Survey teams and drone schools need a six-rotor folding drone that goes to the field in an ordinary car, with a ground station in a wheeled hard case. From that case one person flies the aircraft and watches the payload's picture, outdoors, in sun, gusts and the odd shower.

They buy through specialist dealers, who also do the repairs. A damaged arm must be exchanged at the dealer's bench with hand tools and without soldering. Because trainees fly it, the motors must not start until someone at the aircraft allows it. The emergency stop must be safe from accidental touch, and the pilot must keep control if the station's computer fails.

The maker has machining, sheet-metal, routing, printing, electronics and assembly shops. It has regular suppliers for moulding, casting, forging, extrusion, composites, rubber, springs and surface treatment.

| Item | Target or limit |
|---|---|
| Volume | 500 sets a year |
| Wheelbase | 1,000 mm |
| Payload | 3 kg, up to 250 mm tall, under the aircraft |
| Payload fixing | four M3 screws, 120 × 110 mm |
| Payload plug | M12 A-coded, 8 pins: 22.2 V at 2 A, and Ethernet |
| Take-off mass, loaded | 12 kg at most |
| Hover, loaded | 10 min at least |
| Wind | gusts to 8 m/s |
| Aircraft folded | within 600 × 600 × 600 mm |
| Station shut | within 620 × 390 × 270 mm, 15 kg |
| Station running time | 3 h at least |
| Picture | 18 inches at least, readable in daylight |
| Rain | light rain in flight; station when shut |
| Arm exchange | 20 min |

The designer's answer:

**From payload to thrust**

I allow 7.5 kg for the aircraft and add the 3 kg payload. Each rotor then lifts 10.5 × 9.81 / 6 = 17.2 N in the hover. Gusts call for about twice that; with a margin I size the structure for 43 N a rotor. Battery and payload load their tray with (2 + 3) × 9.81 × 1.7 = 83 N at 1.7 g.

The 1,000 mm wheelbase puts neighbouring rotor axes 500 mm apart. An 18-inch propeller, 457 mm across, leaves 43 mm between discs. A 19-inch one would leave 17 mm, too little for arms that flex.

**Folding 1.45 m into a car boot**

Open, the blades sweep a circle of about 1.45 m, so fixed arms are out. Arms that unplug would put high-current contacts in the user's hands at every outing. Arms that swing sideways stay too wide: with the hinge 142 mm from the centre and the rotor 370 mm beyond it, √(142² + 370²) = 396 mm, or 790 mm across.

The arms therefore fold down. The hinge pin lies 432 mm above the ground, which leaves the folded pods about 35 mm clear of it. With the blades folded too, the aircraft takes about 525 × 475 mm and stands 523 mm high. This fold sets the height of the legs.

**Locking an arm without play**

A plain latch pin needs clearance. With 23 mm between hinge pin and stop, 0.1 mm of play becomes 0.1 × 370 / 23 = 1.6 mm at the rotor. I use a threaded sleeve, M30 × 1.5, that runs up a 10° cone on the hinge stub and wedges the arm's root against the stub's roof. Its 1.5 mm of draw lifts the root by 1.5 × tan 10° = 0.26 mm, enough for machining play. Five turns free the arm, and an O-ring brakes the sleeve against vibration.

**Carrying 16 N m into a plastic body**

At 43 N the hinge sees 43 × 0.37 = 16 N m. Six M3 screws hold each aluminium stub. Tilting about its inner edge, the outermost pair takes 16,000 × 31 / (2 × (5² + 18² + 31²)) = 189 N each, through flanged heads on a 4 mm floor. Two webs per shoulder lead the moment to a twelve-sided hoop, where the six arms cancel out. The body is PA6-GF30.

The arm tube is phenolic laminate, 25 mm with a 1.5 mm wall. At the mouth of its root the stress is 43 × 308 / 614 = 22 MPa. Aluminium of this size would be stiffer but about 0.28 kg heavier for six, and a chafed power lead would short to it. The price is flex: for a modulus of 7 to 10 GPa the rotor rises 5 to 8 mm at full load.

**Six rotors, one pack**

Hovering takes an estimated 0.42 N m at 4,100 rpm. The 4610 outrunner gives 0.55 N m continuously and 0.9 N m at peak, so it drives the propeller directly. Thrust follows torque: 17.2 × 0.9 / 0.42 = 37 N, 2.1 times hover and inside the 43 N. The motor's shaft runs in two 5 × 11 × 5 mm bearings, 11 mm between centres.

Hover current is 6 × 0.42 × 429 rad/s / 0.8 / 22.2 V = 61 A. Payload and avionics add up to 2.5 A. A six-cell, 16 Ah pack drained by 80% lasts 12.8 / 63.5 h, or 12 min. Peak current is 6 × 700 W / 22.2 V = 189 A, within the pack's 240 A and the connector's 250 A peak. The motors' line has no fuse, because a blown one would drop the aircraft.

The folding blades are moulded PA6-GF30. Their narrow neck beside the pivot is highly stressed. Before release its bending and centrifugal pull must be worked out together against the fatigue strength of moist PA6-GF30, and it must pass a spin test.

**Legs and tray**

The tray's underside is 299 mm above the ground. The pack lies on top under two straps, and the payload hangs below. Four 16 mm laminate struts splay by 20° to skids 440 mm apart. If one skid lands first at 1.7 g, each of its struts takes 88 N. Ignoring the tray's help, that is 88 × 129 / 275 = 41 MPa at the socket.

**One case, two layers**

One case for everything fails at once: the folded aircraft is 523 mm high and the case may be 270 mm. The case holds only the station.

A 20-inch panel measures 456 × 259 mm and would cover nearly the whole deck, so it goes into the lid. Keyboard and sticks sit on a 2 mm laminate deck, with computer, radio and battery on a plate below. Shut, the stick tops stay 9.5 mm under the display panel.

The 21.6 V, 14 Ah pack holds 302 Wh, which at 80 W lasts 3.8 h. The heat from below the deck leaves by a fan and open slots. A sealed deck would need heat sinks through the case wall, so I accept that the open station must be kept out of rain. A shower can still come in mid-flight and cost the pilot control. Before release the set needs a rain shelter for the open station, tested for dryness, heat and hold in 8 m/s gusts with the station running.

**Shutting, carrying and rolling**

Tub and lid are PP with 3.5 mm walls. A tongue sinks 1.8 mm into a 6 mm sponge cord. Two levers pass over centre, and two gas stays balance the lid. Wheels turn on fixed steel axles under one end. The pull handle slides 360 mm, with 63 mm of rod still in its guide.

**Processes for 500 sets**

Body, canopy, tub, lid, clamps and latches are injection moulded, since bosses, ribs and knuckles come in one shot. This asks for draft and even walls, and slanted holes are drilled in jigs. The 3,000 motor pods a year are die-cast in A380 with one slide for the tube's seat. Hinge stubs are sawn from an extruded arch and milled at tongue, roof, cheeks and pin seats. Roots and sleeves are turned. Flat metal is laser cut, and laminate plates are routed. Motors, controllers, display, computer, radios, sticks and packs are bought.

**Leads, assembly and repair**

Each arm is built on the bench with its stub and leads. A loop at the hinge lets it fold. To exchange it, a dealer takes off the canopy (six screws), pulls two plugs, cuts a tie and removes six screws.

In the station, the wired deck stands on the rear rim while its tails are plugged in. The display is built into the lid on the bench, and the lid is then pinned on.

The flight controller gives no throttle until a button in the belly is pressed. The stop switch sits under a sprung guard. The control board has its own 5 V regulator and feeds the radio directly, so the sticks work with the computer off. A short inside the computer, though, would blow the battery fuse that it shares with the radio. Its feed must get a cut-off of its own before release, fast enough to keep the radio running. The model still lacks both this cut-off and the rain shelter.

**Check against the brief**

- Volume: met; the chosen processes suit 500 sets.
- Wheelbase: met, 1,000 mm at the blades.
- Payload: 3 kg and the battery give about 10 MPa in the tray at 1.7 g and 12 MPa at the motors' full 2.1 g, against roughly 100 MPa for phenolic laminate in bending; met. Height met, about 298 mm under the straps.
- Payload fixing and plug: met; two 2 A contacts a pole behind a 3 A fuse.
- Take-off mass: met by estimate, 10.5 kg.
- Hover: met by estimate, 12 min; to be tested.
- Wind: to be tested, with arm flex the main doubt. The arm's natural frequency has to be worked out first, against rotor speed and the flight controller's response; if they clash, the tube's stiffness must be changed to part them.
- Folded size: met, 525 × 475 × 523 mm.
- Station: met, 550 × 345 × 240 mm over ribs and hinge shelf, and about 13 kg.
- Running time: met by estimate, 3.8 h.
- Picture: 20 inches, met; daylight reading at 1,000 nit to be tested. How hot the panel gets in full sun isn't shown; it must be worked out and tested too.
- Rain: not met yet with the station open, which has no shelter. Light rain on the flying aircraft and on the shut station is to be tested. The arm hinges are not sealed; water is kept from the board by the hoop and drains through the belly.
- Arm exchange: no soldering, met; 20 min to be tested.
- Start lock, guarded stop and control with the computer off: provided; to be proved on the first set. Control with the computer shorted: not met yet.

design.py (build123d, millimetres) builds the pieces and their assembly, and ends with product, the parts list, where each made piece names the folder of its shop programs. Its other words: bodies: what moves as one, the first standing still; joins: how the copies of a body hold; joints: a tree, each at 0 in the pose drawn; stops: copies that meet at the end of a range; loops: pins that close a linkage; followers: pushed along until they touch; order: each copy with the way it comes from, and how far; show: about six seconds of the product at work; limbs: a latch, tab or flap that bends as part of its piece; carries: the load of its use; yearly: how many are made in a year; spec: the ratings, loads, sizes and flows of such a product; drives: what moves each axis; tools: tool points with their payload; balances: it walks, flies, swims or balances; harnesses: wires and cables with their ends, holds and runs, cut to length. Part 1 of 4:

FILE: design.py
"""Folding hexacopter of 1,000 mm wheelbase with its ground control station in a wheeled hard case."""

import math

from build123d import *


# ---------------------------------------------------------------- sizes of the aircraft
AIRCRAFT_AT, AIRCRAFT_YAW = (410, 1180, 0), -45
ARM_ANGLES = range(0, 360, 60)
DIHEDRAL = 9
SHOULDER_R, SHOULDER_HALF, SHOULDER_Z = 151, 26, 442.5
BELLY_Z, BODY_TOP, BODY_WALL, BODY_DRAFT = 411, 463, 2.5, 1.2
HOOP_R, HOOP_TOP, WEB_Y = 68, 446, 24.6
TIE_POST_TOP, TIE_POST_T, DRAIN_R, DRAIN_D = 454, 1.9, HOOP_R + 4, 4
WAIST_R, FLANK_R, TAIL_Y, TAIL_HALF = 98, 115, 150, 30
GASKET_T, GASKET_GAP, CANOPY_WALL, EAR_TOP, CANOPY_SCREW_R = 1.5, 1.1, 2, 480, 139
CANOPY_Z = BODY_TOP + GASKET_GAP
EAR_RAMP, EAR_RISE = 133, 9
# Canopy roof, one row a station: y, height of the crown, half width of the spine, height at the flank.
ROOF_ROWS = [(-156, 488, 28, 470), (-105, 506, 35, 478), (-52, 518, 40, 485), (0, 523, 42, 488), (52, 521, 41, 486), (105, 511, 36, 480), (156, 489, 28, 470)]
ROOF_HALF = 104
LENS_TOP, LENS_FOOT, LENS_H = 27, 19, 19
INLET_Z, INLET_SCREW, INLET_W, INLET_H = 427, 17, 25, 13
PAYLOAD_Y, ARMING_Y = 106, -108

STUB_L, STUB_HALF, STUB_TOP, STUB_FOOT, SHOULDER_FLOOR = 40, 22, 20, -20.5, 4
SHOULDER_BELLY = STUB_FOOT - SHOULDER_FLOOR
STUB_SCREWS = [(x, y) for x in (-35, -22, -9) for y in (-18, 18)]  # 16 N m pull each outer screw with 190 N
STUB_THREAD, STUB_LIGHTENING = 8, [((-STUB_L, y, 13.5), (1, 0, 0), 9, 34) for y in (-15.5, 15.5)]
TONGUE_L, TONGUE_D, TONGUE_NECK, TONGUE_TAPER, TONGUE_FOOT = 7, 33.6, 2, 10, 7  # the tongue lies wholly above the axis, so that its cone lifts the sleeve
LOCK_GAP = 1.5  # the sleeve's room to draw up once it touches the cone
FOLD_X, FOLD_Z, FOLD_PIN, FOLD_RANGE = -10, -9, 4, 90
FOLD_SHOULDER, FOLD_THREAD, FOLD_SEAT, FOLD_POCKET, FOLD_SPRING_T = 30, 7, 15.5, 9, 0.6
KNUCKLE_HALF, KNUCKLE_TO, THRUST_T = 9, 7, 0.8
CHEEK_Y, CHEEK_TOP, SEAT_D, SEAT_L, SEAT_STOCK = KNUCKLE_HALF + THRUST_T, -4, 28.1, 18, 0.3
ROOT_D, ROOT_START, ROOT_END, ROOT_BORE = 28, -16, 52, 12
ARM_BUNDLE_D, ROOT_GROMMET_L = 7.9, 12
LOCK_D, LOCK_PITCH, LOCK_FROM, LOCK_TO, LOCK_TURNS = 30, 1.5, 7.5, 21, 5  # M30 x 1.5
SLEEVE_D, SLEEVE_L, SLEEVE_BARREL, SLEEVE_COLLAR, SLEEVE_NOSE, BRAKE_X = 38, 52, 36, 43, 31.5, 33
TUBE_D, TUBE_WALL, TUBE_START, ROOT_PIN_X = 25, 1.5, 8, 29
MOTOR_X = 360
POD_D, POD_HALF, POD_WALL, POD_DECK, POD_DECK_T = 62, 15, 2, 11, 3
NECK_D, NECK_L, TUBE_STOP = 29, 80, 32
POD_EARS, POD_EAR_Z, POD_EAR_HALF, POD_PIN_X, POD_BOSS_Z = (-71, -53), -18.5, 6, -42, -17.5
POD_COVER_T, POD_COVER_SCREW = 1.5, 24.5
TUBE_L = MOTOR_X - TUBE_STOP - TUBE_START
MOTOR_D, MOTOR_H, MOTOR_PCD, MOTOR_LEAD_X, PROP_SCREW = 52, 26, 25, 22, 6  # 4610 outrunner: 4 x M3 on 25, 2 x M3 on 12
MOTOR_BEARINGS = (3, 14)
ESC_FROM, ESC_TO, ESC_HALF, ESC_TOP, ESC_H, ESC_PAD_T = -20, 12, 12, 4.3, 15, 3.5
HUB_T, HUB_W, CAP_T, BLADE_PIVOT, BLADE_ROOT_T, WASHER_T = 5, 18, 3, 17, 4.5, 0.5
BLADE_BUSH_D, BLADE_SPRING_H = 6, 1
BLADE_BUSH_L = BLADE_ROOT_T + 2 * WASHER_T + BLADE_SPRING_H
# Blade, one row a station: radius, leading edge, trailing edge, pitch angle, thickness.
BLADE_ROWS = [(22, 6, -6, 0, 4.2), (30, 7, -7, 3, 4.2), (64, 14, -27, 21, 4), (120, 12, -20, 14, 3.2), (175, 9.5, -13.5, 10, 2.4), (228.5, 7, -7, 8, 1.6)]
# Aerofoil, one pair a point: share of the chord, share of the thickness.
AEROFOIL, BLADE_EDGE = [(0, 0), (0.06, 0.64), (0.3, 1), (0.64, 0.72), (1, 0)], 0.8  # the thinnest trailing edge that fills

SKID_X, SKID_Z, SKID_D, SKID_L, GEAR_WALL = 220, 15, 18, 372, 2
FOAM_D, FOAM_L = 30, 105
STRUT_D, STRUT_Y, SPLAY, STRUT_FOOT = 16, 60, 20, 11.5
COLLAR_D, COLLAR_EAR, COLLAR_HALF, COLLAR_BOLT, SLIT = 22, 18.5, 6, 13.5, 3.5
TEE_H, TEE_L, TEE_BOLT = 44, 40, 37
SOCKET_L, SOCKET_FLOOR, SOCKET_BOLT = 44, 6, 36
SOCKET_SCREWS, FLANGE_T = [(-11, -16), (-11, 16), (-27, 0)], 4
CLAMP_L, CLAMP_BOLT, CLAMP_REACH = 26, 20.5, 26
TRAY_Z, TRAY_HALF, TRAY_END, TRAY_T, CARBON_T = 299, 103, 74, 3, 2
GRIP_PAD_T = 1.5
PACK_LIFT = TRAY_T + GRIP_PAD_T
PACK_L, PACK_W, PACK_H, STRAP_Y, STRAP_W = 190, 76, 64, 35, 20
STRUT_RISE = math.cos(math.radians(SPLAY))
STRUT_L = (BELLY_Z - SKID_Z) / STRUT_RISE - STRUT_FOOT - SOCKET_FLOOR
PDB_Z, PDB_R, PCB_T, ARM_PLUG_R = 422, 64, 1.6, 50
PDB_POSTS = [(x, y) for x in (-47, 47) for y in (-27, 27)]
POST_L, SHELF_HALF, GNSS_Y, AIR_RADIO_Y = 55, 104, 78, -80
SHELF_Z = PDB_Z + PCB_T + POST_L
LIGHT_Y, LIGHT_Z, LIGHT_W, LIGHT_H, LIGHT_PLUG_X = -139, 451, 50, 20, 15
ARM_SIGNAL_R, PDB_INLET_Y, PDB_INLET_D = 39, -55, 5.6
PACK_VOLTS, ARM_AMPS, PHASE_AMPS, PAYLOAD_AMPS = 22.2, 15, 20, 2  # an arm's amps at its motor's rated torque

# ---------------------------------------------------------------- sizes of the station
CASE_X, CASE_Y, CASE_R, CASE_WALL, CASE_DRAFT = 258, 140, 25, 3.5, 2
TUB_FLOOR, TUB_KNEE, RIM_Z, SKIRT_Z = 33, 49, 187, 173
LID_Z, LID_FLANGE, LID_KNEE, LID_TOP, RIB_TOP, RIB_T = 188, 200, 226, 237, 240, 4
FLANGE_X, FLANGE_Y, BUMPER_X, FRONT_Y, SHELF_Y = 270, 151, 275, -165, 178
LONG_RIBS, CROSS_RIBS = (-90.5, -58, 58, 90.5), (-180, -122, 122, 180)
LABEL_L, LABEL_W, STRIP_L, SPRUE_D, LID_BLEND = 102, 54, 80, 5, 2
SEAL_OUT, SEAL_D, SEAL_Z, TONGUE_H = 4, 6, 193.5, 5.3  # the tongue sinks 1.8 mm, 30%, into the cord
HINGE_Y, HINGE_Z, HINGE_R, LID_RANGE = 161, 197, 6, 105
LATCH_X, LATCH_W, LATCH_TONGUE, PADLOCK_X, PADLOCK_Y = 151, 53, 19, 199, -157.5
LINK_PIN, LEVER_PIN, CATCH_PIN = (-151, 210), (-156.5, 161), (-153, 129)
LIP_Y, OVER_CENTRE, TOE_R, LEAD_IN = -162.4, 2.2, 2.8, 25
HOOK_Z, HOOK_T, HOOK_BARB = 126.6, 1.3, 0.6
PIN_GRIP, LEVER_GRIP, AXLE_GRIP = 0.05, 0.03, 0.06  # interference of the knurled pins' shanks, about 1%
LINK_BORES = ((LINK_PIN, 4.2), (LEVER_PIN, 3 - LEVER_GRIP))
HANDLE_PIN, HANDLE_LUGS, HANDLE_FOOT, HANDLE_HALF = (-155, 130), (58, 72, 86), 66, 11
WHEEL_X, WHEEL_Y, WHEEL_D, WHEEL_W, AXLE_D, RIM_D = -243, 107, 56, 30, 6, 44
BAY_TOP, HOUSING_HALF, HOUSING_SCREWS, FOOT_Y = 64, 25, (-241, -229), 104
RUNNER_FROM, RUNNER_TO, RUNNER_TOP, RUNNER_FOOT = -171, -129, 68, 42
REAR_FOOT_X, REAR_FOOT_Y = 100, 125  # keep the open station from tipping back
ROD_Y, ROD_Z, ROD_W, ROD_H, ROD_FROM, ROD_TO, ROD_TRAVEL = 55, 27.6, 20, 10, -185, 265, 360
ROD_STOP_X, GRIP_PIN_X, GRIP_X = -172, 255, 243
CATCH_X, CATCH_WING, CATCH_D, CATCH_THROW, GUIDE_SCREW_Y = 210, 15, 4, 4, 34
GUIDE_SCREWS = [(x, s * GUIDE_SCREW_Y) for s in (-1, 1) for x in (-165, 20, CATCH_X - CATCH_WING, CATCH_X + CATCH_WING)]  # the last two also hold the catch
LID_SCREW_X, LID_SCREW_Z = 61, 217
FRAME_Z, FRAME_T, FRAME_X, FRAME_LEG, FRAME_FLANGE_X, BEND_R = 207, 1.5, 250, 15.5, 226, 1.5
PANEL_L, PANEL_W, PANEL_T, PANEL_Y, PICTURE = 456, 259, 10, -3.5, (443, 249)  # 20-inch 16:9 panel
BEZEL_Z = 192.5
LIGHT_SENSOR_AT = (-225.5, -105)  # in the panel's border
BEZEL_SCREWS = [(x, y) for x in (-244, 244) for y in (-105, 25, 105)]
PANEL_HOLES, PANEL_BOSS = [(x, y) for x in (-219, 219) for y in (-75, 75)], FRAME_Z - BEZEL_Z - CARBON_T - PANEL_T
DRIVER_AT, DRIVER_HOLES = (0, 20), [(x, y) for x in (-50, 50) for y in (-26, 26)]
PLATE_Z, PLATE_T, RING_Z, RING_T = 47, 3, 137, 3
PLATE_TOP, DECK_Z = PLATE_Z + PLATE_T, RING_Z + RING_T
DECK_TOP = DECK_Z + CARBON_T
PLATE_SCREWS = [(x, y) for x in (-140, 10) for y in (-100, 100)] + [(215, 90), (150, -119)]
PILLARS, PILLAR_D = [(x, y) for x in (-172, -20, 226) for y in (-121, 121)], 8
DECK_SCREWS = [(x, y) for x in (-205, -70, 70, 205) for y in (-125, 125)] + [(x, y) for x in (-244, 244) for y in (-90, 65)]
BATTERY_X, BATTERY_L, BATTERY_W, BATTERY_H, BATTERY_SCREW = -174, 120, 140, 42, 84
COMPUTER_AT, ITX_HOLES = (147, -28), [(-78.7, -80.1), (78.8, -80.1), (-78.7, 74.8), (78.8, 52)]  # Mini-ITX
RADIO_AT, RADIO_HOLES = (-68, -58), [(x, y) for x in (-28, 28) for y in (-55, 55)]
POWER_AT, POWER_SIZE, POWER_HOLES = (-62, 78), (96, 72), [(x, y) for x in (-43, 43) for y in (-31, 31)]
CONTROL_AT, CONTROL_SIZE, CONTROL_HOLES = (0, 28), (100, 52), [(x, y) for x in (-45, 45) for y in (-21, 21)]
BOARD_LIFT, CONTROL_DROP, STATION_VOLTS = 5, 8, 21.6
POWER_PLUGS = {"J1": (-25, -29), "J2": (-39, 1), "J3": (-16, 27), "J4": (-39, 17), "J5": (-6, -29), "J6": (39, -12), "J7": (39, 17), "J8": (39, 3.5), "J9": (12, -29), "J10": (27, -29)}
CONTROL_PLUGS = {"J1": (20, -20), "J2": (-20, -20), "J3": (-22, 19), "J4": (22, 19), "J5": (-43, 0), "J6": (43, 0), "J7": (2, -21)}
KEYBOARD_AT, KEYBOARD_SIZE = (0, -60), (280, 96)
KEYBOARD_HOLES = [(x, y) for x in (-146, 146) for y in (-40, 40)]
STICKS, STICK_HOLES, STICK_RANGE = [(-190, -62), (190, -62)], [(x, y) for x in (-18, 18) for y in (-18, 18)], 25
PADDLES = [(x, 8) for x in (-202, -175, 175, 202)]
KNOBS = [(x, 12) for x in (-146, 146)]
BUTTONS = [(x, 12) for x in (-114, -88, 88, 114)]
ROCKERS, START_AT, GROMMET_AT = [(x, 92) for x in (-156, -132)], (-108, 92), (0, 97)  # main supply and link; computer start
DATA_SOCKETS = [(x, 92) for x in (46, 76, 106, 136)]  # USB, USB, HDMI, RJ45
METER_AT, METER_SIZE, FAN_AT, FAN_PITCH = (-56, 86), (70, 36), (198, 76), 50
CHARGE_AT, N_AT, SMA_AT = (-175, 92), (-200, 92), (-200, 58)
# Aerials, one row each: thread, socket's height, plug's diameter, height of the knuckle, whip's diameter and length
AERIALS = {"N": (15.9, 18, 20, 36, 13, 165), "SMA": (6.35, 10, 10, 30, 10, 140)}
GUARD_T, GUARD_PIVOT, GUARD_RANGE = 1, (0, 17, 7), 100
STAY_X, STAY_FOOT_Y, STAY_HEAD_Y, STAY_RISE, STAY_STROKE = 235, 108, -72, 10, 112
STAY_BALL, STAY_STANDOFF, STAY_D, STAY_ROD_D, STAY_END, STAY_CAP = 8, 8, 12, 4, 22, 3  # ball sockets DIN 71805, size 8
BRACKET_T, BRACKET_L, BRACKET_LEG, BRACKET_HOLES = 1.5, 26, 16, [(-10, -8), (-10, 8)]
TIE_MOUNT_H, DISPLAY_TIE, STICK_TIES, DECK_TIES = 4, (6, 92), [(-95, -46), (95, -46)], [(-128, 74), (-136, 30), (70, 66), (5, 62)]
HOLD_X, HOLD_W, HOLD_T, HOLD_FOOT = -155, 50, 1.5, 92

X, Y, Z = (1, 0, 0), (0, 1, 0), (0, 0, 1)
NX, NY, NZ = (-1, 0, 0), (0, -1, 0), (0, 0, -1)
CUT, KEEP = Mode.SUBTRACT, Mode.INTERSECT
SIDES = (-1, 1)
FLIP = Rot(180, 0, 0)


# ---------------------------------------------------------------- features
def tan(degrees):
    return math.tan(math.radians(degrees))


def polar(r, angle, across=0):
    """The point r along the direction angle, and across to its left."""
    c, s = math.cos(math.radians(angle)), math.sin(math.radians(angle))
    return r * c - across * s, r * s + across * c


def level(z):
    return Plane.XY.offset(z)


def across(y):
    """The x-z sketch plane at y; it faces -y."""
    return Plane.XZ.offset(-y)


def lengthwise(*xs):
    """The y-z sketch planes at these x."""
    return [Plane.YZ.offset(x) for x in xs]


def rect(u0, u1, v0, v1, r=0):
    return [(u0, v0, r), (u1, v0, r), (u1, v1, r), (u0, v1, r)]


def centred(length, width, r=0, at=(0, 0)):
    return rect(at[0] - length / 2, at[0] + length / 2, at[1] - width / 2, at[1] + width / 2, r)


def shifted(points, by):
    return [(p[0] + by[0], p[1] + by[1], *p[2:]) for p in points]


def mirrored(half):
    """An outline from its right half."""
    return half + [(-p[0], *p[1:]) for p in reversed(half)]


def inset(outline, by):
    """An anticlockwise outline with every side moved inward."""
    moved = []
    for a, b, c in zip(outline[-1:] + outline[:-1], outline, outline[1:] + outline[:1]):
        m, n = (Vector(p[1] - q[1], q[0] - p[0]).normalized() for p, q in ((a, b), (b, c)))
        step = (m + n) * (by / (1 + m.dot(n)))
        moved.append((b[0] + step.X, b[1] + step.Y, *b[2:]))
    return moved


def sketch(outline):
    """A closed outline of corners (u, v) or (u, v, radius)."""
    corners = [p[:2] for p in outline]
    area = sum(a[0] * b[1] - a[1] * b[0] for a, b in zip(corners, corners[1:] + corners[:1]))
    with BuildSketch(mode=Mode.PRIVATE) as drawn:
        Polygon(*(corners if area > 0 else corners[::-1]), align=None)
        for r in sorted({p[2] for p in outline if len(p) > 2 and p[2]}):
            fillet([drawn.vertices().sort_by_distance((*p[:2], 0))[0] for p in outline if p[2:] == (r,)], r)
    return drawn.sketch_local


def pad(plane, outline, amount, taper=0, mode=Mode.ADD, both=False):
    """Extrudes an outline from a plane, or from each of several; with a taper it narrows as it goes."""
    for depth in (amount, -amount) if both else (amount,):
        with BuildPart(mode=Mode.PRIVATE) as feature:
            extrude(sketch(outline), depth, dir=Z)
            if taper:
                draft(feature.faces().filter_by(Plane.XY, reverse=True), Plane.XY, math.copysign(taper, depth))
        add([feature.part.moved(p.location) for p in (plane if isinstance(plane, list) else [plane])], mode=mode)


def rib(plane, outline, thick, parting, taper=0.6, mode=Mode.ADD):
    """A moulded rib on both sides of a plane, or of each of several, thickest at the height of the parting."""
    reach = max(abs(p[1] - parting) for p in outline) + 1
    tip = thick / 2 - reach * tan(taper)
    with BuildPart(mode=Mode.PRIVATE) as feature:
        extrude(sketch(outline), thick, both=True)
        wedge = [(parting + v * reach, w * (tip if v else thick / 2)) for v, w in ((-1, -1), (0, -1), (1, -1), (1, 1), (0, 1), (-1, 1))]
        pad(Plane.YZ.offset(-400), wedge, 800, mode=KEEP)
    add([feature.part.moved(p.location) for p in (plane if isinstance(plane, list) else [plane])], mode=mode)


def block(x0, x1, y0, y1, z0, z1, mode=Mode.ADD):
    with Locations(((x0 + x1) / 2, (y0 + y1) / 2, (z0 + z1) / 2)):
        Box(abs(x1 - x0), abs(y1 - y0), abs(z1 - z0), mode=mode)


def boss(points, way, d, length, taper=0, mode=Mode.ADD):
    """Round bosses that start at the points."""
    standing = (Align.CENTER, Align.CENTER, Align.MIN)
    with Locations(*[Plane(origin=p, z_dir=way) for p in points]):
        if taper:
            Cone(d / 2, d / 2 - length * tan(taper), length, align=standing, mode=mode)
        else:
            Cylinder(d / 2, length, align=standing, mode=mode)


def holes(points, way, d, depth, taper=0):
    boss(points, way, d, depth, taper, CUT)


def drill_point(centre, way, d):
    """The cone that a twist drill leaves at the end of its hole."""
    add(Solid.make_cone(d / 2, 0, d / 2 * tan(31), Plane(origin=centre, z_dir=way)), mode=CUT)


def jig_holes(listed):
    """Holes that each have their own (mouth, way, diameter, depth)."""
    add([Solid.make_cylinder(d / 2, depth, Plane(origin=mouth, z_dir=way)) for mouth, way, d, depth in listed], mode=CUT)


def at_height(points, z):
    return [(p[0], p[1], z) for p in points]


def turned(profile, mode=Mode.ADD):
    """Revolves a profile of (radius, z) about z."""
    revolve(Plane.XZ * sketch(profile), Axis.Z, mode=mode)


def hexagon(flats):
    return [polar(flats / math.sqrt(3), a) for a in range(0, 360, 60)]


def spot(place, *point):
    """Where a point of a placed piece lies."""
    return tuple((place * Pos(*point)).position)


def aim(place, way):
    """Where a direction of a placed piece points."""
    return tuple((place * Pos(*way)).position - place.position)


def facing(point, way):
    """The place at a point whose z points along way."""
    return Plane(origin=point, z_dir=way).location


# ---------------------------------------------------------------- aircraft: body and canopy
ARM_SEATS = [Rot(0, 0, a) * Pos(SHOULDER_R, 0, SHOULDER_Z) * Rot(0, -DIHEDRAL, 0) for a in ARM_ANGLES]
LEG_FEET = [Rot(0, 0, a) * Pos(SKID_X, y, SKID_Z) * Rot(0, -SPLAY, 0) for a in (0, 180) for y in (-STRUT_Y, STRUT_Y)]
# The middle of each fold pin, with z toward its head, which faces the open side of the shoulder.
FOLD_AXES = [seat * facing((FOLD_X, 0, FOLD_Z), (0, s, 0)) for seat, s in zip(ARM_SEATS, (-1, -1, 1, 1, -1, 1))]
LEVELLED = Rot(0, SPLAY, 0)
TAIL_WALL = Pos(0, -TAIL_Y, BODY_TOP) * Rot(90 + BODY_DRAFT, 0, 0)
INLET = TAIL_WALL * Pos(0, INLET_Z - BODY_TOP, 0)
CANOPY_SCREW_X = (CANOPY_SCREW_R - SHOULDER_R) / math.cos(math.radians(DIHEDRAL)) + STUB_TOP * tan(DIHEDRAL)
PLUMB = aim(Rot(0, DIHEDRAL, 0), NZ)


def up_the_leg(foot, z):
    return foot * Pos(0, 0, (z - SKID_Z) / STRUT_RISE)


def body_outline():
    """Six shoulders, a waist between them on each side, and a blunt nose and tail."""
    quarter = [(SHOULDER_R, SHOULDER_HALF), (WAIST_R, SHOULDER_HALF), polar(FLANK_R, 60, -SHOULDER_HALF), polar(SHOULDER_R, 60, -SHOULDER_HALF),
               polar(SHOULDER_R, 60, SHOULDER_HALF), polar(SHOULDER_R - 7, 60, SHOULDER_HALF), (TAIL_HALF, TAIL_Y)]
    return mirrored([(x, -y) for x, y in reversed(quarter)] + quarter)


def lens_outline(play=0):
    return mirrored([(LENS_FOOT / 2 - play, -LENS_H), (LENS_TOP / 2 - play, 0)])


def body_holes():
    """Slanted and cross holes for the fold pins, the stubs' screws and the battery socket."""
    return [*[(spot(axis, 0, 0, STUB_HALF + 3.5), aim(axis, NZ), 8, 5.5) for axis in FOLD_AXES],
            *[(spot(seat, x, y, SHOULDER_BELLY), aim(seat, Z), 3.4, SHOULDER_FLOOR + 1.5) for seat in ARM_SEATS for x, y in STUB_SCREWS],
            *[(spot(INLET, s * INLET_SCREW, 0, 0), aim(INLET, NZ), 3.4, BODY_WALL + 1.5) for s in SIDES]]


def hull(wall):
    """The body's outer form, or the room inside a wall; the belly rises under each shoulder."""
    with BuildPart() as form:
        pad(level(BODY_TOP), inset(body_outline(), wall), BELLY_Z + wall - BODY_TOP, BODY_DRAFT)
        for seat in ARM_SEATS:
            pad(Plane(seat).offset(SHOULDER_BELLY + wall), rect(-70, 20, -110, 110), -30, mode=CUT)
    return form.part


def body_webs():
    """Two webs from each shoulder to a hoop on the floor, in which the six arms' moments of 16 N m cancel; it runs straight from web to web."""
    foot, half = BELLY_Z + 1.5, BODY_WALL / 2 + 0.2
    corners, high = [polar(HOOP_R, a, s * WEB_Y) for a in ARM_ANGLES for s in SIDES], HOOP_TOP - foot
    side = [(HOOP_R, foot), (SHOULDER_R - 5, foot), (SHOULDER_R - 5, BODY_TOP - 3), (WAIST_R, BODY_TOP - 3), (HOOP_R, HOOP_TOP - 1)]
    with BuildPart() as webs:
        pad(level(foot), inset(corners, -half), high, 0.6)
        pad(level(HOOP_TOP), inset(corners, half - high * tan(0.6)), -high, 0.6, CUT)
        rib([Plane(Rot(0, 0, a) * across(s * WEB_Y).location) for a in ARM_ANGLES for s in SIDES], side, BODY_WALL, foot)
        # The floor is thicker under each stub, from web to web; a post on the hoop takes the arm's cable tie.
        pad([Plane(seat).offset(STUB_FOOT) for seat in ARM_SEATS], rect(-60, 0, -WEB_Y, WEB_Y), -BODY_WALL)
        pad([Plane(Rot(0, 0, a)).offset(HOOP_TOP) for a in ARM_ANGLES], centred(TIE_POST_T, 6, at=(HOOP_R, 0)), TIE_POST_TOP - HOOP_TOP, 0.6)
        add(hull(1), mode=KEEP)
    return webs.part


def fold_slot():
    """The slot in a shoulder's floor; its end cradles the root of the folded arm."""
    with BuildPart() as slot:
        boss([(FOLD_X - FOLD_Z + 0.1, 0, STUB_FOOT - 8)], Z, ROOT_D + 0.2, 9)
        pad(Plane(Pos(0, 0, STUB_FOOT + 4) * Rot(0, DIHEDRAL, 0)), centred(40, 2 * CHEEK_Y + 0.2), -14, 1, KEEP)
    return slot.part


def make_body(drilled=True):
    floor = BELLY_Z + BODY_WALL
    leg_screws = [spot(up_the_leg(foot, BELLY_Z) * LEVELLED, x, y, 0) for foot in LEG_FEET for x, y in SOCKET_SCREWS]
    with BuildPart() as body:
        add(hull(0))
        add(hull(BODY_WALL), mode=CUT)
        add(body_webs())
        # The stub fills each shoulder's open end.
        pad([Plane(seat).offset(STUB_FOOT + 50) for seat in ARM_SEATS], rect(-16, 12, -23.5, 23.5), -50, BODY_DRAFT, CUT)
        add([fold_slot().moved(seat) for seat in ARM_SEATS], mode=CUT)
        # Water that passes a hinge runs to the hoop, which keeps it from the board, and drains there
        holes(at_height([(0, 0)] + [polar(DRAIN_R, a) for a in ARM_ANGLES], BELLY_Z), Z, DRAIN_D, BODY_WALL)
        holes([(0, y, BELLY_Z) for y in (PAYLOAD_Y, ARMING_Y)], Z, 12.2, BODY_WALL)  # for the M12 payload socket and the arming button
        boss(at_height(leg_screws, floor), Z, 7.5, 8.5, 1)
        holes(leg_screws, Z, 2.9, 9.7)
        boss(at_height(PDB_POSTS, floor), Z, 8.3, PDB_Z - floor, 1)
        holes(at_height(PDB_POSTS, PDB_Z), NZ, 4, 8)
        for s in SIDES:
            # Slotted ribs carry the status light's board
            rib(Plane.YZ.offset(s * (LIGHT_W / 2 - 1.5)), [(-147.5, floor + 2), (-131, floor + 1), (-134, BODY_TOP - 2), (-148.5, BODY_TOP - 2)], 2.6, floor)
        pad(level(BODY_TOP), centred(LIGHT_W + 2, PCB_T + 0.5, at=(0, LIGHT_Y - PCB_T / 2)), LIGHT_Z - LIGHT_H / 2 - BODY_TOP, 0.6, CUT)
        pad(Plane(TAIL_WALL).offset(1), lens_outline(), -5, mode=CUT)
        pad(Plane(TAIL_WALL).offset(1), centred(INLET_W + 0.4, INLET_H + 0.4, 1, (0, INLET_Z - BODY_TOP)), -5, mode=CUT)
        if drilled:
            jig_holes(body_holes())
    return body.part


def roof_section(y, crown, spine, flank, wall):
    """A cambered spine, a step on each side of it and two curved flanks."""
    crown, flank = crown - wall, flank - wall
    edge, step = crown - 4, crown - 9
    with BuildSketch(across(y), mode=Mode.PRIVATE) as section:
        with BuildLine():
            ThreePointArc((-spine, edge), (0, crown), (spine, edge))
            for s in SIDES:
                Line((s * spine, edge), (s * (spine + 7), step))
                ThreePointArc((s * (spine + 7), step), (s * (spine + 7 + ROOF_HALF) / 2, (step + flank) / 2 + 3.5), (s * ROOF_HALF, flank))
            Polyline((-ROOF_HALF, flank), (-ROOF_HALF, 430), (ROOF_HALF, 430), (ROOF_HALF, flank))
        make_face()
    return section.sketch


def canopy_form(wall):
    """The canopy's outer form, or the room inside a wall: a faceted dome on a plate with six ears."""
    quarter = [(WAIST_R - 1, 24), (79, 85), (49, 135), (TAIL_HALF - 1, TAIL_Y - 1)]
    with BuildPart() as form:
        loft([roof_section(*row, wall * 1.1) for row in ROOF_ROWS])
        pad(level(CANOPY_Z), inset(mirrored([(x, -y) for x, y in reversed(quarter)] + quarter), wall), 62, 9, KEEP)
        steps = ((0, CANOPY_Z), (0.3, CANOPY_Z + 7 - wall / 4), (4, EAR_TOP - wall))
        loft([level(z) * sketch(inset(body_outline(), by + wall)) for by, z in steps], ruled=True)
        # Each ear rises to the dome behind its screw.
        half = SHOULDER_HALF - 4.5 - wall
        ramp = loft([level(EAR_TOP - wall) * sketch(rect(80, EAR_RAMP, -half, half)), level(EAR_TOP + EAR_RISE - wall) * sketch(rect(80, 90, 4 - half, half - 4))], mode=Mode.PRIVATE)
        add([ramp.moved(Rot(0, 0, a)) for a in ARM_ANGLES])
    return form.part


def make_canopy():
    screws = [polar(CANOPY_SCREW_R, a) for a in ARM_ANGLES]
    with BuildPart() as canopy:
        add(canopy_form(0))
        add(canopy_form(CANOPY_WALL), mode=CUT)
        boss(at_height(screws, EAR_TOP - 1), NZ, 7.2, 20, 1)  # posts that stand on the hinge stubs
        pad([Plane(seat).offset(STUB_TOP) for seat in ARM_SEATS], centred(12, 12, at=(CANOPY_SCREW_X, 0)), -6, mode=CUT)
        holes(at_height(screws, EAR_TOP), NZ, 3.7, 21, 0.6)
    return canopy.part


def make_canopy_gasket():
    """Keeps rain out of the seam."""
    with BuildPart() as gasket:
        pad(Plane.XY, body_outline(), GASKET_T)
        pad(Plane.XY, inset(body_outline(), 3.5), GASKET_T, mode=CUT)
    return gasket.part


def make_status_lens():
    with BuildPart() as lens:
        pad(Plane.XY, lens_outline(0.05), 3)
    return lens.part


# ---------------------------------------------------------------- aircraft: folding arm
def stub_section():
    """The extruded arch, with stock on its roof and on its two cheeks."""
    with BuildSketch(mode=Mode.PRIVATE) as arch:
        add(sketch(mirrored([(STUB_HALF, STUB_FOOT, 0.5), (STUB_HALF, STUB_TOP, 3)])))
        with Locations((0, -0.8)):
            Circle(ROOT_D / 2 + 0.5, mode=CUT)
        add(sketch(rect(-ROOT_D / 2 - 1, ROOT_D / 2 + 1, STUB_FOOT, CHEEK_TOP)))
        Rectangle(2 * (CHEEK_Y - SEAT_STOCK), 30, align=(Align.CENTER, Align.MAX), mode=CUT)
    return arch.sketch_local


def tongue_radius(x):
    return TONGUE_D / 2 - (x - TONGUE_NECK) * tan(TONGUE_TAPER)


def make_hinge_stub():
    """The sleeve runs up the tongue's cone and wedges the root against the milled roof."""
    with BuildPart() as stub:
        boss([(0, 0, 0)], X, TONGUE_D, TONGUE_NECK)
        boss([(TONGUE_NECK, 0, 0)], X, TONGUE_D, TONGUE_L - TONGUE_NECK, TONGUE_TAPER)
        extrude(Plane.YZ * stub_section(), TONGUE_L, mode=KEEP)
        block(0, TONGUE_L, -STUB_HALF, STUB_HALF, STUB_FOOT, TONGUE_FOOT, CUT)
        extrude(Plane.YZ * stub_section(), -STUB_L)
        with BuildSketch(Plane.YZ.offset(-SEAT_L)):
            Circle(SEAT_D / 2)
            Rectangle(SEAT_D + 1, SEAT_D, align=(Align.CENTER, Align.MAX), mode=CUT)
            Rectangle(2 * CHEEK_Y, 30, align=(Align.CENTER, Align.MAX))
        extrude(amount=SEAT_L + TONGUE_L, mode=CUT)
        holes(at_height(STUB_SCREWS, STUB_FOOT), Z, 3, STUB_THREAD)
        holes(at_height(STUB_SCREWS, STUB_FOOT), Z, 2.5, STUB_THREAD + 1.5)
        jig_holes(STUB_LIGHTENING)
        for (x, y, z), way, d, depth in STUB_LIGHTENING:
            drill_point((x + depth, y, z), way, d)
        holes([(FOLD_X, -STUB_HALF, FOLD_Z)], Y, FOLD_PIN, 2 * STUB_HALF)
        for s in SIDES:
            holes([(FOLD_X, s * FOLD_SEAT, FOLD_Z)], (0, s, 0), FOLD_POCKET, STUB_HALF - FOLD_SEAT)
        holes([Vector(CANOPY_SCREW_X, 0, STUB_TOP) - Vector(PLUMB)], PLUMB, 3, 9)
    return stub.part


def root_profile():
    r, crest = ROOT_D / 2, LOCK_D / 2
    return [(12, ROOT_START), (r, FOLD_X - 0.5), (r, LOCK_FROM), (crest, LOCK_FROM + 1), (crest, LOCK_TO - 1), (r, LOCK_TO), (r, ROOT_END - 1), (r - 0.4, ROOT_END)]


def root_bore():
    r = TUBE_D / 2 + 0.05
    return [(r + 0.4, ROOT_END), (r, ROOT_END - 0.4), (r, TUBE_START), (ROOT_BORE / 2, TUBE_START)]


def make_arm_root():
    """Turned about z, which lies along the arm; x points down."""
    with BuildPart() as root:
        turned(root_profile() + root_bore() + [(ROOT_BORE / 2, ROOT_START + 0.5), (ROOT_BORE / 2 + 0.5, ROOT_START)])
        for s in SIDES:
            block(-ROOT_D, ROOT_D, s * KNUCKLE_HALF, s * ROOT_D, ROOT_START, KNUCKLE_TO, CUT)  # flats for the thrust washers
        holes([(-FOLD_Z, -ROOT_D / 2, FOLD_X)], Y, FOLD_PIN, ROOT_D)
        holes([(ROOT_D / 2, 0, ROOT_PIN_X)], NX, 3.1, 4)
    return root.part


def make_root_grommet():
    """Grips the arm's cables, and leads them out of the root through a flared mouth."""
    r, grip = ROOT_BORE / 2, ARM_BUNDLE_D / 2
    with BuildPart() as grommet:
        turned([(r - 0.5, -1), (r + 1.5, -1), (r + 1.5, 0), (r, 0), (r, ROOT_GROMMET_L), (grip, ROOT_GROMMET_L), (grip, 4, 10)])
    return grommet.part


def sleeve_profile():
    r, nose = SLEEVE_D / 2, SLEEVE_NOSE / 2
    return [(r - 0.8, 0), (r, 0.8), (r, SLEEVE_BARREL), (nose, SLEEVE_COLLAR), (nose, SLEEVE_L)]


def sleeve_bore():
    mouth, neck = [(tongue_radius(z + LOCK_GAP), z) for z in (0.3, LOCK_FROM)], ROOT_D / 2 + 0.05
    return [(mouth[0][0] + 0.3, 0), *mouth, (LOCK_D / 2, LOCK_FROM), (LOCK_D / 2, LOCK_TO), (15.2, LOCK_TO), (15.2, LOCK_TO + 4), (neck, LOCK_TO + 4),
            (neck, BRAKE_X - 1), (15.2, BRAKE_X - 1), (15.2, BRAKE_X + 1), (neck, BRAKE_X + 1), (neck, SLEEVE_L)]


def make_lock_sleeve():
    with BuildPart() as sleeve:
        turned(sleeve_profile() + sleeve_bore()[::-1])
    return sleeve.part


def make_tube(d, wall, length):
    with BuildPart() as tube:
        with BuildSketch():
            Circle(d / 2)
            Circle(d / 2 - wall, mode=CUT)
        extrude(amount=length)
    return tube.part


def tube_pin_holes():
    return [(TUBE_D / 2, 0, x - TUBE_START) for x in (ROOT_PIN_X, MOTOR_X + POD_PIN_X)]


def make_arm_tube():
    with BuildPart() as tube:
        add(make_tube(TUBE_D, TUBE_WALL, TUBE_L))
        holes(tube_pin_holes(), NX, 3.1, 4)  # clock the root and the pod
    return tube.part


def motor_screws():
    return [polar(MOTOR_PCD / 2, a) for a in range(45, 360, 90)]


def make_motor_pod(drilled=True):
    r, lean, ceiling = POD_D / 2, POD_HALF * tan(1.5), POD_DECK - POD_DECK_T
    cover_z = POD_COVER_T - POD_HALF
    cover_screws = [(0, s * POD_COVER_SCREW) for s in SIDES]
    with BuildPart() as pod:
        turned([(0, -POD_HALF), (r - lean, -POD_HALF, 1), (r, 0), (r - lean, POD_HALF, 1), (0, POD_HALF)])
        boss([(-NECK_L, 0, 0)], X, NECK_D, NECK_L - 20)
        boss([(POD_PIN_X, 0, -12)], NZ, 7.5, -12 - POD_BOSS_Z, 3)  # for the screw that clocks the pod
        for x in POD_EARS:
            rib(across(0), [(x - 5.5, -10), (x - 4, POD_EAR_Z - 4.5, 3.5), (x + 4, POD_EAR_Z - 4.5, 3.5), (x + 5.5, -10)], 2 * POD_EAR_HALF + 0.15, -10)
        pad(Plane.YZ.offset(r - 1), centred(5.4, 2.8), 1.1)  # stub of the gate
        holes([(0, 0, POD_HALF)], NZ, MOTOR_D + 5, POD_HALF - POD_DECK, 3)
        holes([(0, 0, -POD_HALF)], Z, POD_D - 2 * POD_WALL, POD_HALF + ceiling, 1)
        for s in SIDES:
            pad(level(ceiling), mirrored([(3.8, s * (POD_COVER_SCREW - 3.8), 3), (3.8, s * (r - 1.3))]), cover_z - ceiling, 1)
        for land in (centred(4, 22, 1, (ESC_FROM + 5, 0)), centred(4, 9, 1, (ESC_TO - 2, 0)), *[centred(9, 4, 1, (0, s * 8.5)) for s in SIDES]):
            pad(level(ceiling), land, ESC_TOP - ceiling, 2)  # cooling pads for the speed controller
        fence = [(x, s * y) for x, y in ((ESC_FROM - 1.8, 9), (ESC_TO + 1.8, 9), (-3, ESC_HALF + 1.8)) for s in SIDES]
        boss(at_height(fence, ceiling), NZ, 3.6, 8, 3)  # pegs that locate it
        holes([(0, 0, ceiling)], Z, 10, POD_DECK_T, 2)
        pad(level(ceiling), centred(7, 12, 3, (MOTOR_LEAD_X, 0)), POD_DECK_T, 2, CUT)
        holes(at_height(motor_screws(), ceiling), Z, 3.4, POD_DECK_T)
        holes([(-TUBE_STOP, 0, 0)], X, 16, 8, 2)
        pad(level(-25), rect(-NECK_L - 2, POD_EARS[1] + 5.8, -1.2, 1.2), 14, 1, CUT)
        if drilled:
            holes([(-NECK_L, 0, 0)], X, TUBE_D, NECK_L - TUBE_STOP)
            drill_point((-TUBE_STOP, 0, 0), X, TUBE_D)
            holes([(x, 0, POD_EAR_Z) for x in POD_EARS], NY, 3.4, 8)
            holes([(x, 0, POD_EAR_Z) for x in POD_EARS], Y, 3, 8)
            holes([(POD_PIN_X, 0, POD_BOSS_Z)], Z, 3, 7)
            holes(at_height(cover_screws, cover_z), Z, 3, 6)
            holes(at_height(cover_screws, cover_z), Z, 2.5, 8)
        else:
            holes([(-NECK_L, 0, 0)], X, TUBE_D - 0.5, NECK_L - TUBE_STOP, 1)
    return pod.part


def make_arm_bush():
    """Sits in the tube's end and lines the cables' way through the pod's wall."""
    r = TUBE_D / 2 - TUBE_WALL - 0.05
    with BuildPart() as bush:
        turned([(r - 1.5, -5), (r - 0.1, -5), (r, 0), (7.5, 0), (7.35, 5), (6, 5, 0.8), (6.15, -1.5, 1.5), (r - 1.7, -1.5)])
    return bush.part


def make_controller_pad():
    """Squeezed by 20%, it leads the speed controller's heat into the cover at 1.2 K a watt, and presses it against the pod's cooling pads."""
    return make_slab(ESC_TO - ESC_FROM, 2 * ESC_HALF, ESC_PAD_T, 2)


def make_pod_cover():
    with BuildPart() as cover:
        boss([(0, 0, 0)], Z, POD_D - 2 * POD_WALL - 0.5, POD_COVER_T)
        holes([(0, s * POD_COVER_SCREW, 0) for s in SIDES], Z, 3.4, POD_COVER_T)
    return cover.part


# ---------------------------------------------------------------- aircraft: motor and propeller
def make_motor_stator():
    with BuildPart() as stator:
        turned([(5.5, 0), (24, 0), (25, 1), (25, 3), (15, 6), (7.5, 6), (7.5, 9), (14, 9), (14, 19), (5.5, 19), (5.5, 14), (4.8, 14), (4.8, 8), (5.5, 8)])
        with BuildSketch(level(9)):  # 24 teeth
            with PolarLocations(18, 24):
                Rectangle(9, 1.8)
            with PolarLocations(22.3, 24):
                Rectangle(1.2, 4.6)
        extrude(amount=10)
        holes(at_height(motor_screws(), 0), Z, 3, 6)
    return stator.part


def make_motor_winding():
    with BuildPart() as winding:
        with BuildSketch(level(7.5)):
            with PolarLocations(18.2, 24):
                Rectangle(6.4, 3.6)
        extrude(amount=13)
        with BuildSketch(level(9)):
            with PolarLocations(18.2, 24):
                Rectangle(6.4, 1.8)
        extrude(amount=10, mode=CUT)
        turned(rect(14, 17, 6.5, 8))
    return winding.part


def make_motor_bell():
    r, top = MOTOR_D / 2, MOTOR_H
    with BuildPart() as bell:
        turned([(r - 1, 4), (r, 4), (r, 19.5), (r - 0.5, 20), (r, 20.5), (r, top - 2), (r - 2, top - 0.5), (11, top - 0.5), (10.5, top), (2, top), (2, top + 3), (0, top + 3),
                (0, 1), (3.4, 1), (3.4, 2.95), (2.48, 2.95), (2.48, 19.05), (3.4, 19.05), (3.4, 19.7), (10, 19.7), (12, top - 3), (r - 2, top - 3), (r - 1, top - 4)])
        with BuildSketch(level(9)):  # 28 magnets
            with PolarLocations(r - 1.7, 28):
                Rectangle(1.8, 4.2)
        extrude(amount=10)
        window = [polar(13, -17), *[polar(r - 3.5, a) for a in (-22, 0, 22)], polar(13, 17)]
        pad([Plane(Rot(0, 0, a)).offset(top) for a in range(0, 360, 60)], window, -3, mode=CUT)
        holes([(0, s * PROP_SCREW, top) for s in SIDES], NZ, 3, 7)
    return bell.part


def make_speed_controller():
    with BuildPart() as controller:
        pad(level(ESC_TOP), rect(ESC_FROM, ESC_TO, -ESC_HALF, ESC_HALF, 2), -ESC_H)
    return controller.part


def make_propeller_hub():
    with BuildPart() as hub:
        with BuildSketch():
            SlotCenterToCenter(2 * BLADE_PIVOT, HUB_W + 2)
        extrude(amount=HUB_T)
        holes([(0, 0, 0)], Z, 4.05, HUB_T)
        holes([(0, s * PROP_SCREW, 0) for s in SIDES], Z, 3.2, HUB_T)
        holes([(s * BLADE_PIVOT, 0, 0) for s in SIDES], Z, 3, HUB_T)
    return hub.part


def make_propeller_cap():
    with BuildPart() as cap:
        with BuildSketch():
            SlotCenterToCenter(2 * BLADE_PIVOT, HUB_W - 6)
            with Locations(*[(0, s * PROP_SCREW) for s in SIDES]):
                Circle(3.1, mode=CUT)  # the hub's screws come out past the cap
        extrude(amount=CAP_T)
        holes([(s * BLADE_PIVOT, 0, 0) for s in SIDES], Z, 3.2, CAP_T)
    return cap.part


def blade_line(row, hand, side):
    """Points across the blade at one station: its back (side 1), its face (-1) or its mean line (0)."""
    radius, lead, trail, pitch, thick = row
    points = []
    for share, fullness in AEROFOIL:
        y = lead + (trail - lead) * share
        camber = (lead - trail) * share * (1 - share) * min(pitch, 8) / 70
        points.append((radius - BLADE_PIVOT, hand * y, y * tan(pitch) + camber + side * max(thick * fullness, BLADE_EDGE * share) / 2))
    return points


def blade_section(row, hand):
    """One curve from the trailing edge over the back, round the nose and along the face."""
    back, face = blade_line(row, hand, 1), blade_line(row, hand, -1)
    steps = [math.sqrt(share) for share, _ in AEROFOIL]
    with BuildLine(mode=Mode.PRIVATE) as section:
        add(Edge.make_spline(back[::-1] + face[1:], parameters=[1 - t for t in steps[::-1]] + [1 + t for t in steps[1:]]))
        Line(face[-1], back[-1])
    return Face(section.wire())


def make_blade(hand):
    """An 18-inch blade along x from its pivot; hand 1 runs anticlockwise seen from above."""
    with BuildPart() as blade:
        loft([blade_section(row, hand) for row in BLADE_ROWS[:3]], ruled=True)
        loft([blade_section(row, hand) for row in BLADE_ROWS[2:]])
        for way in (Z, NZ):
            boss([(0, 0, 0)], way, 17, BLADE_ROOT_T / 2, 2)
        holes([(0, 0, -BLADE_ROOT_T)], Z, BLADE_BUSH_D + 0.2, 2 * BLADE_ROOT_T)
    return blade.part


def make_blade_ccw():
    return make_blade(1)


def make_blade_cw():
    return make_blade(-1)


# ---------------------------------------------------------------- aircraft: landing gear
def strut_collar(start, length, ear_side):
    """A drafted collar along -z, slit between the two ears for its clamp bolt."""
    boss([(0, 0, start)], NZ, COLLAR_D, start + length, 0.6)
    pad(level(start), rect(*sorted((ear_side * 6, ear_side * COLLAR_EAR)), -COLLAR_HALF, COLLAR_HALF, 1.2), -start - length, 0.6)
    pad(level(-length), rect(*sorted((0, ear_side * (COLLAR_EAR + 1))), -SLIT / 2, SLIT / 2), start + length, 0.6, CUT)


def collar_bore(length, depth, bolt, ear_side, drilled):
    """The strut's seat from the collar's mouth, and the bolt hole across the ears."""
    if drilled:
        holes([(0, 0, -length)], Z, STRUT_D, depth)
        holes([(ear_side * COLLAR_BOLT, -8, -bolt)], Y, 3.4, 16)
    else:
        holes([(0, 0, -length)], Z, STRUT_D - 0.3, depth, 0.6)


def lug_face(start, bolt):
    """Half the lug's width under the bolt's head."""
    return COLLAR_HALF - (start + bolt - 1.5) * tan(0.6)


def level_flange(outline):
    """A flange that lies level when the collar leans; its edges follow the collar's axis."""
    with BuildPart(mode=Mode.PRIVATE) as flange:
        pad(level(16), outline, -30, 0.6)
        pad(Plane(LEVELLED), centred(120, 120), -FLANGE_T, mode=KEEP)
    add(flange.part)
    pad(Plane(LEVELLED), centred(120, 120), 30, mode=CUT)


def make_leg_socket(drilled=True):
    with BuildPart() as socket:
        strut_collar(10, SOCKET_L, -1)
        level_flange([(12, -8, 5), (12, 8, 5), (-5, 22, 5), (-17, 22, 5), (-32, 5, 5), (-32, -5, 5), (-17, -22, 5), (-5, -22, 5)])
        collar_bore(SOCKET_L, SOCKET_L - SOCKET_FLOOR, SOCKET_BOLT, -1, drilled)
        holes([(0, 0, -SOCKET_FLOOR)], Z, STRUT_D - 2 * GEAR_WALL, 12, 1)
        if drilled:
            drill_point((0, 0, -SOCKET_FLOOR), Z, STRUT_D)
            holes([spot(LEVELLED, x, y, 0) for x, y in SOCKET_SCREWS], aim(LEVELLED, NZ), 3.8, FLANGE_T)
    return socket.part


def make_tray_clamp(drilled=True):
    with BuildPart() as clamp:
        strut_collar(10, CLAMP_L, -1)
        level_flange([(-3, -9), (-3, 9), (-32, 7, 5), (-32, -7, 5)])
        collar_bore(CLAMP_L, CLAMP_L + 10, CLAMP_BOLT, -1, drilled)
        if drilled:
            holes([spot(LEVELLED, -CLAMP_REACH, 0, 0)], aim(LEVELLED, NZ), 3.4, FLANGE_T)
    return clamp.part


def make_skid_tee(drilled=True):
    """The skid runs along y; the strut enters from -z."""
    with BuildPart() as tee:
        boss([(0, -TEE_L / 2, 0)], Y, SKID_D + 5.5, TEE_L)
        with BuildPart(mode=Mode.PRIVATE) as collar:
            strut_collar(0, TEE_H, 1)
            collar_bore(TEE_H, TEE_H - STRUT_FOOT, TEE_BOLT, 1, drilled)
        add(collar.part.moved(Rot(0, 0, 90)))
        holes([(0, 0, -STRUT_FOOT - 1)], Z, STRUT_D - 2 * GEAR_WALL, 8, 1)
        if drilled:
            holes([(0, 0, -STRUT_FOOT)], NZ, STRUT_D, 3)
            drill_point((0, 0, -STRUT_FOOT), Z, STRUT_D)
        for s in SIDES:
            holes([(0, s * TEE_L / 2, 0)], (0, -s, 0), SKID_D + (0.1 if drilled else -0.2), TEE_L / 2, 0 if drilled else 0.6)
    return tee.part


def make_strut():
    return make_tube(STRUT_D, GEAR_WALL, STRUT_L)


def make_skid():
    return make_tube(SKID_D, GEAR_WALL, SKID_L)


def make_skid_sleeve():
    return make_tube(FOAM_D, (FOAM_D - SKID_D) / 2, FOAM_L)


def tray_screws():
    return [spot(up_the_leg(foot, TRAY_Z) * LEVELLED, -CLAMP_REACH, 0, 0)[:2] for foot in LEG_FEET]

def make_battery_tray():
    with BuildPart() as tray:
        pad(Plane.XY, mirrored([(50, -PACK_L / 2, 6), (70, -TRAY_END, 6), (TRAY_HALF, -TRAY_END, 6), (TRAY_HALF, TRAY_END, 6), (70, TRAY_END, 6), (50, PACK_L / 2, 6)]), TRAY_T)
        holes(at_height(tray_screws(), 0), Z, 3.4, TRAY_T)
        for s in SIDES:
            pad(Plane.XY, centred(30, 76, 6, (s * 72, 0)), TRAY_T, mode=CUT)
            holes([(s * 60, y, 0) for y in (-55, 55)], Z, 3.4, TRAY_T)  # payload fixings
            for y in (-STRAP_Y, STRAP_Y):
                pad(Plane.XY, centred(5, STRAP_W + 5, 2, (s * (PACK_W / 2 + 2), y)), TRAY_T, mode=CUT)
    return tray.part


# ---------------------------------------------------------------- aircraft: supply and avionics
def make_slab(length, width, thick, r=0):
    with BuildPart() as slab:
        pad(Plane.XY, centred(length, width, r), thick)
    return slab.part


def make_grip_pad():
    """Keeps the strapped battery from sliding along the tray."""
    return make_slab(PACK_W - 6, PACK_L - 10, GRIP_PAD_T, 4)


def make_flight_battery():
    with BuildPart() as pack:
        block(-PACK_W / 2, PACK_W / 2, -PACK_L / 2, PACK_L / 2, 0, PACK_H)
        fillet(pack.edges(), 3)
    return pack.part


def make_battery_strap():
    with BuildPart() as strap:
        pad(across(STRAP_W / 2), rect(-PACK_W / 2 - 1.2, PACK_W / 2 + 1.2, -PACK_LIFT - 1.2, PACK_H + 1.2, 2), STRAP_W)
        pad(across(STRAP_W / 2), mirrored([(PACK_W / 2, -PACK_LIFT, 0.4), (PACK_W / 2, PACK_H, 3)]), STRAP_W, mode=CUT)
    return strap.part


def make_battery_socket():
    """QS8 panel socket; z = 0 is the outside of the tail wall."""
    with BuildPart() as socket:
        pad(level(1), centred(INLET_W, INLET_H, 1), -14)
        pad(level(-BODY_WALL), centred(2 * INLET_SCREW + 8, INLET_H + 2, 4), -4)
        pad(level(1), centred(INLET_W - 3, INLET_H - 3, 2), -9, mode=CUT)
        holes([(s * INLET_SCREW, 0, -BODY_WALL) for s in SIDES], NZ, 3, 4)
    return socket.part


def make_battery_plug():
    """QS8 plug with an angled cap."""
    with BuildPart() as plug:
        pad(level(1), centred(INLET_W, INLET_H, 2.5), 11)
        pad(level(1), centred(INLET_W - 2.96, INLET_H - 2.96, 2), -8.5)
        for x in (-6, 0, 6):
            block(x - 1, x + 1, -4, 4, 11.4, 12, CUT)
    return plug.part


def make_distribution_board():
    with BuildPart() as board:
        boss([(0, 0, 0)], Z, 2 * PDB_R, PCB_T)
        holes(at_height(PDB_POSTS, 0), Z, 3.2, PCB_T)
        holes([(s * 7, PDB_INLET_Y, 0) for s in SIDES], Z, PDB_INLET_D, PCB_T)
    return board.part


def make_light_board():
    return make_slab(LIGHT_W, LIGHT_H, PCB_T)


def make_avionics_plate():
    with BuildPart() as plate:
        pad(Plane.XY, mirrored([(24, -SHELF_HALF, 8), (24, -34, 5), (54, -34, 6), (54, -20, 4), (26, -16, 4), (26, 16, 4), (54, 20, 4), (54, 34, 6), (24, 34, 5), (24, SHELF_HALF, 8)]), CARBON_T)
        holes(at_height(PDB_POSTS, 0), Z, 3.4, CARBON_T)
    return plate.part


def make_damping_pad():
    return make_slab(38, 54, 3, 3)


def make_flight_controller():
    with BuildPart() as controller:
        pad(Plane.XY, centred(40, 58, 4), 15)
        chamfer(controller.edges().group_by(Axis.Z)[-1], 1.5)
    return controller.part


def make_satellite_receiver():
    with BuildPart() as receiver:
        turned([(0, 0), (24, 0), (24, 14, 5), (0, 14)])
    return receiver.part


def make_air_radio():
    with BuildPart() as radio:
        pad(Plane.XY, centred(38, 44, 2), 13)
        for x in range(-14, 15, 4):
            block(x - 1, x + 1, -22, 22, 11, 13, CUT)
    return radio.part


# ---------------------------------------------------------------- station: the case
def case_ring(out):
    """The case's outline at the rim, moved outward."""
    return centred(2 * (CASE_X + out), 2 * (CASE_Y + out), CASE_R + out)


def flange_outline(front, rear=()):
    """The rim flange with its corner bumpers; front and rear give what lies between them on the right half."""
    end = [(252, -FLANGE_Y), (BUMPER_X, -130), (BUMPER_X, -92), (FLANGE_X, -86)]
    return mirrored([(48, -FLANGE_Y), (60, FRONT_Y), *front, (212, FRONT_Y), (212, -FLANGE_Y), *end, *[(x, -y) for x, y in reversed(end)], *rear])


def corner_ledge(s):
    return [(s * x, y) for x, y in ((210, FRONT_Y + 0.3), (238, FRONT_Y + 0.3), (257, -145.5), (250, -149), (210, -149))]


def tub_form(wall):
    """The tub's outer form, or the room inside a wall, with a bay over each wheel."""
    knee = TUB_KNEE + 0.4 * wall
    bay = [(-280, 20), (-189, 20), (-190, 50), (-208, 50), (-222, BAY_TOP), (-280, BAY_TOP)]
    with BuildPart() as form:
        pad(level(RIM_Z), case_ring(-wall), knee - RIM_Z, CASE_DRAFT)
        pad(level(knee), case_ring(-wall - (RIM_Z - knee) * tan(CASE_DRAFT)), TUB_FLOOR + wall - knee, 45)
        rib([across(s * (WHEEL_Y + 10)) for s in SIDES], inset(bay, -wall), 2 * (HOUSING_HALF + 11.5 + wall), 15, 1.5, CUT)
    return form.part
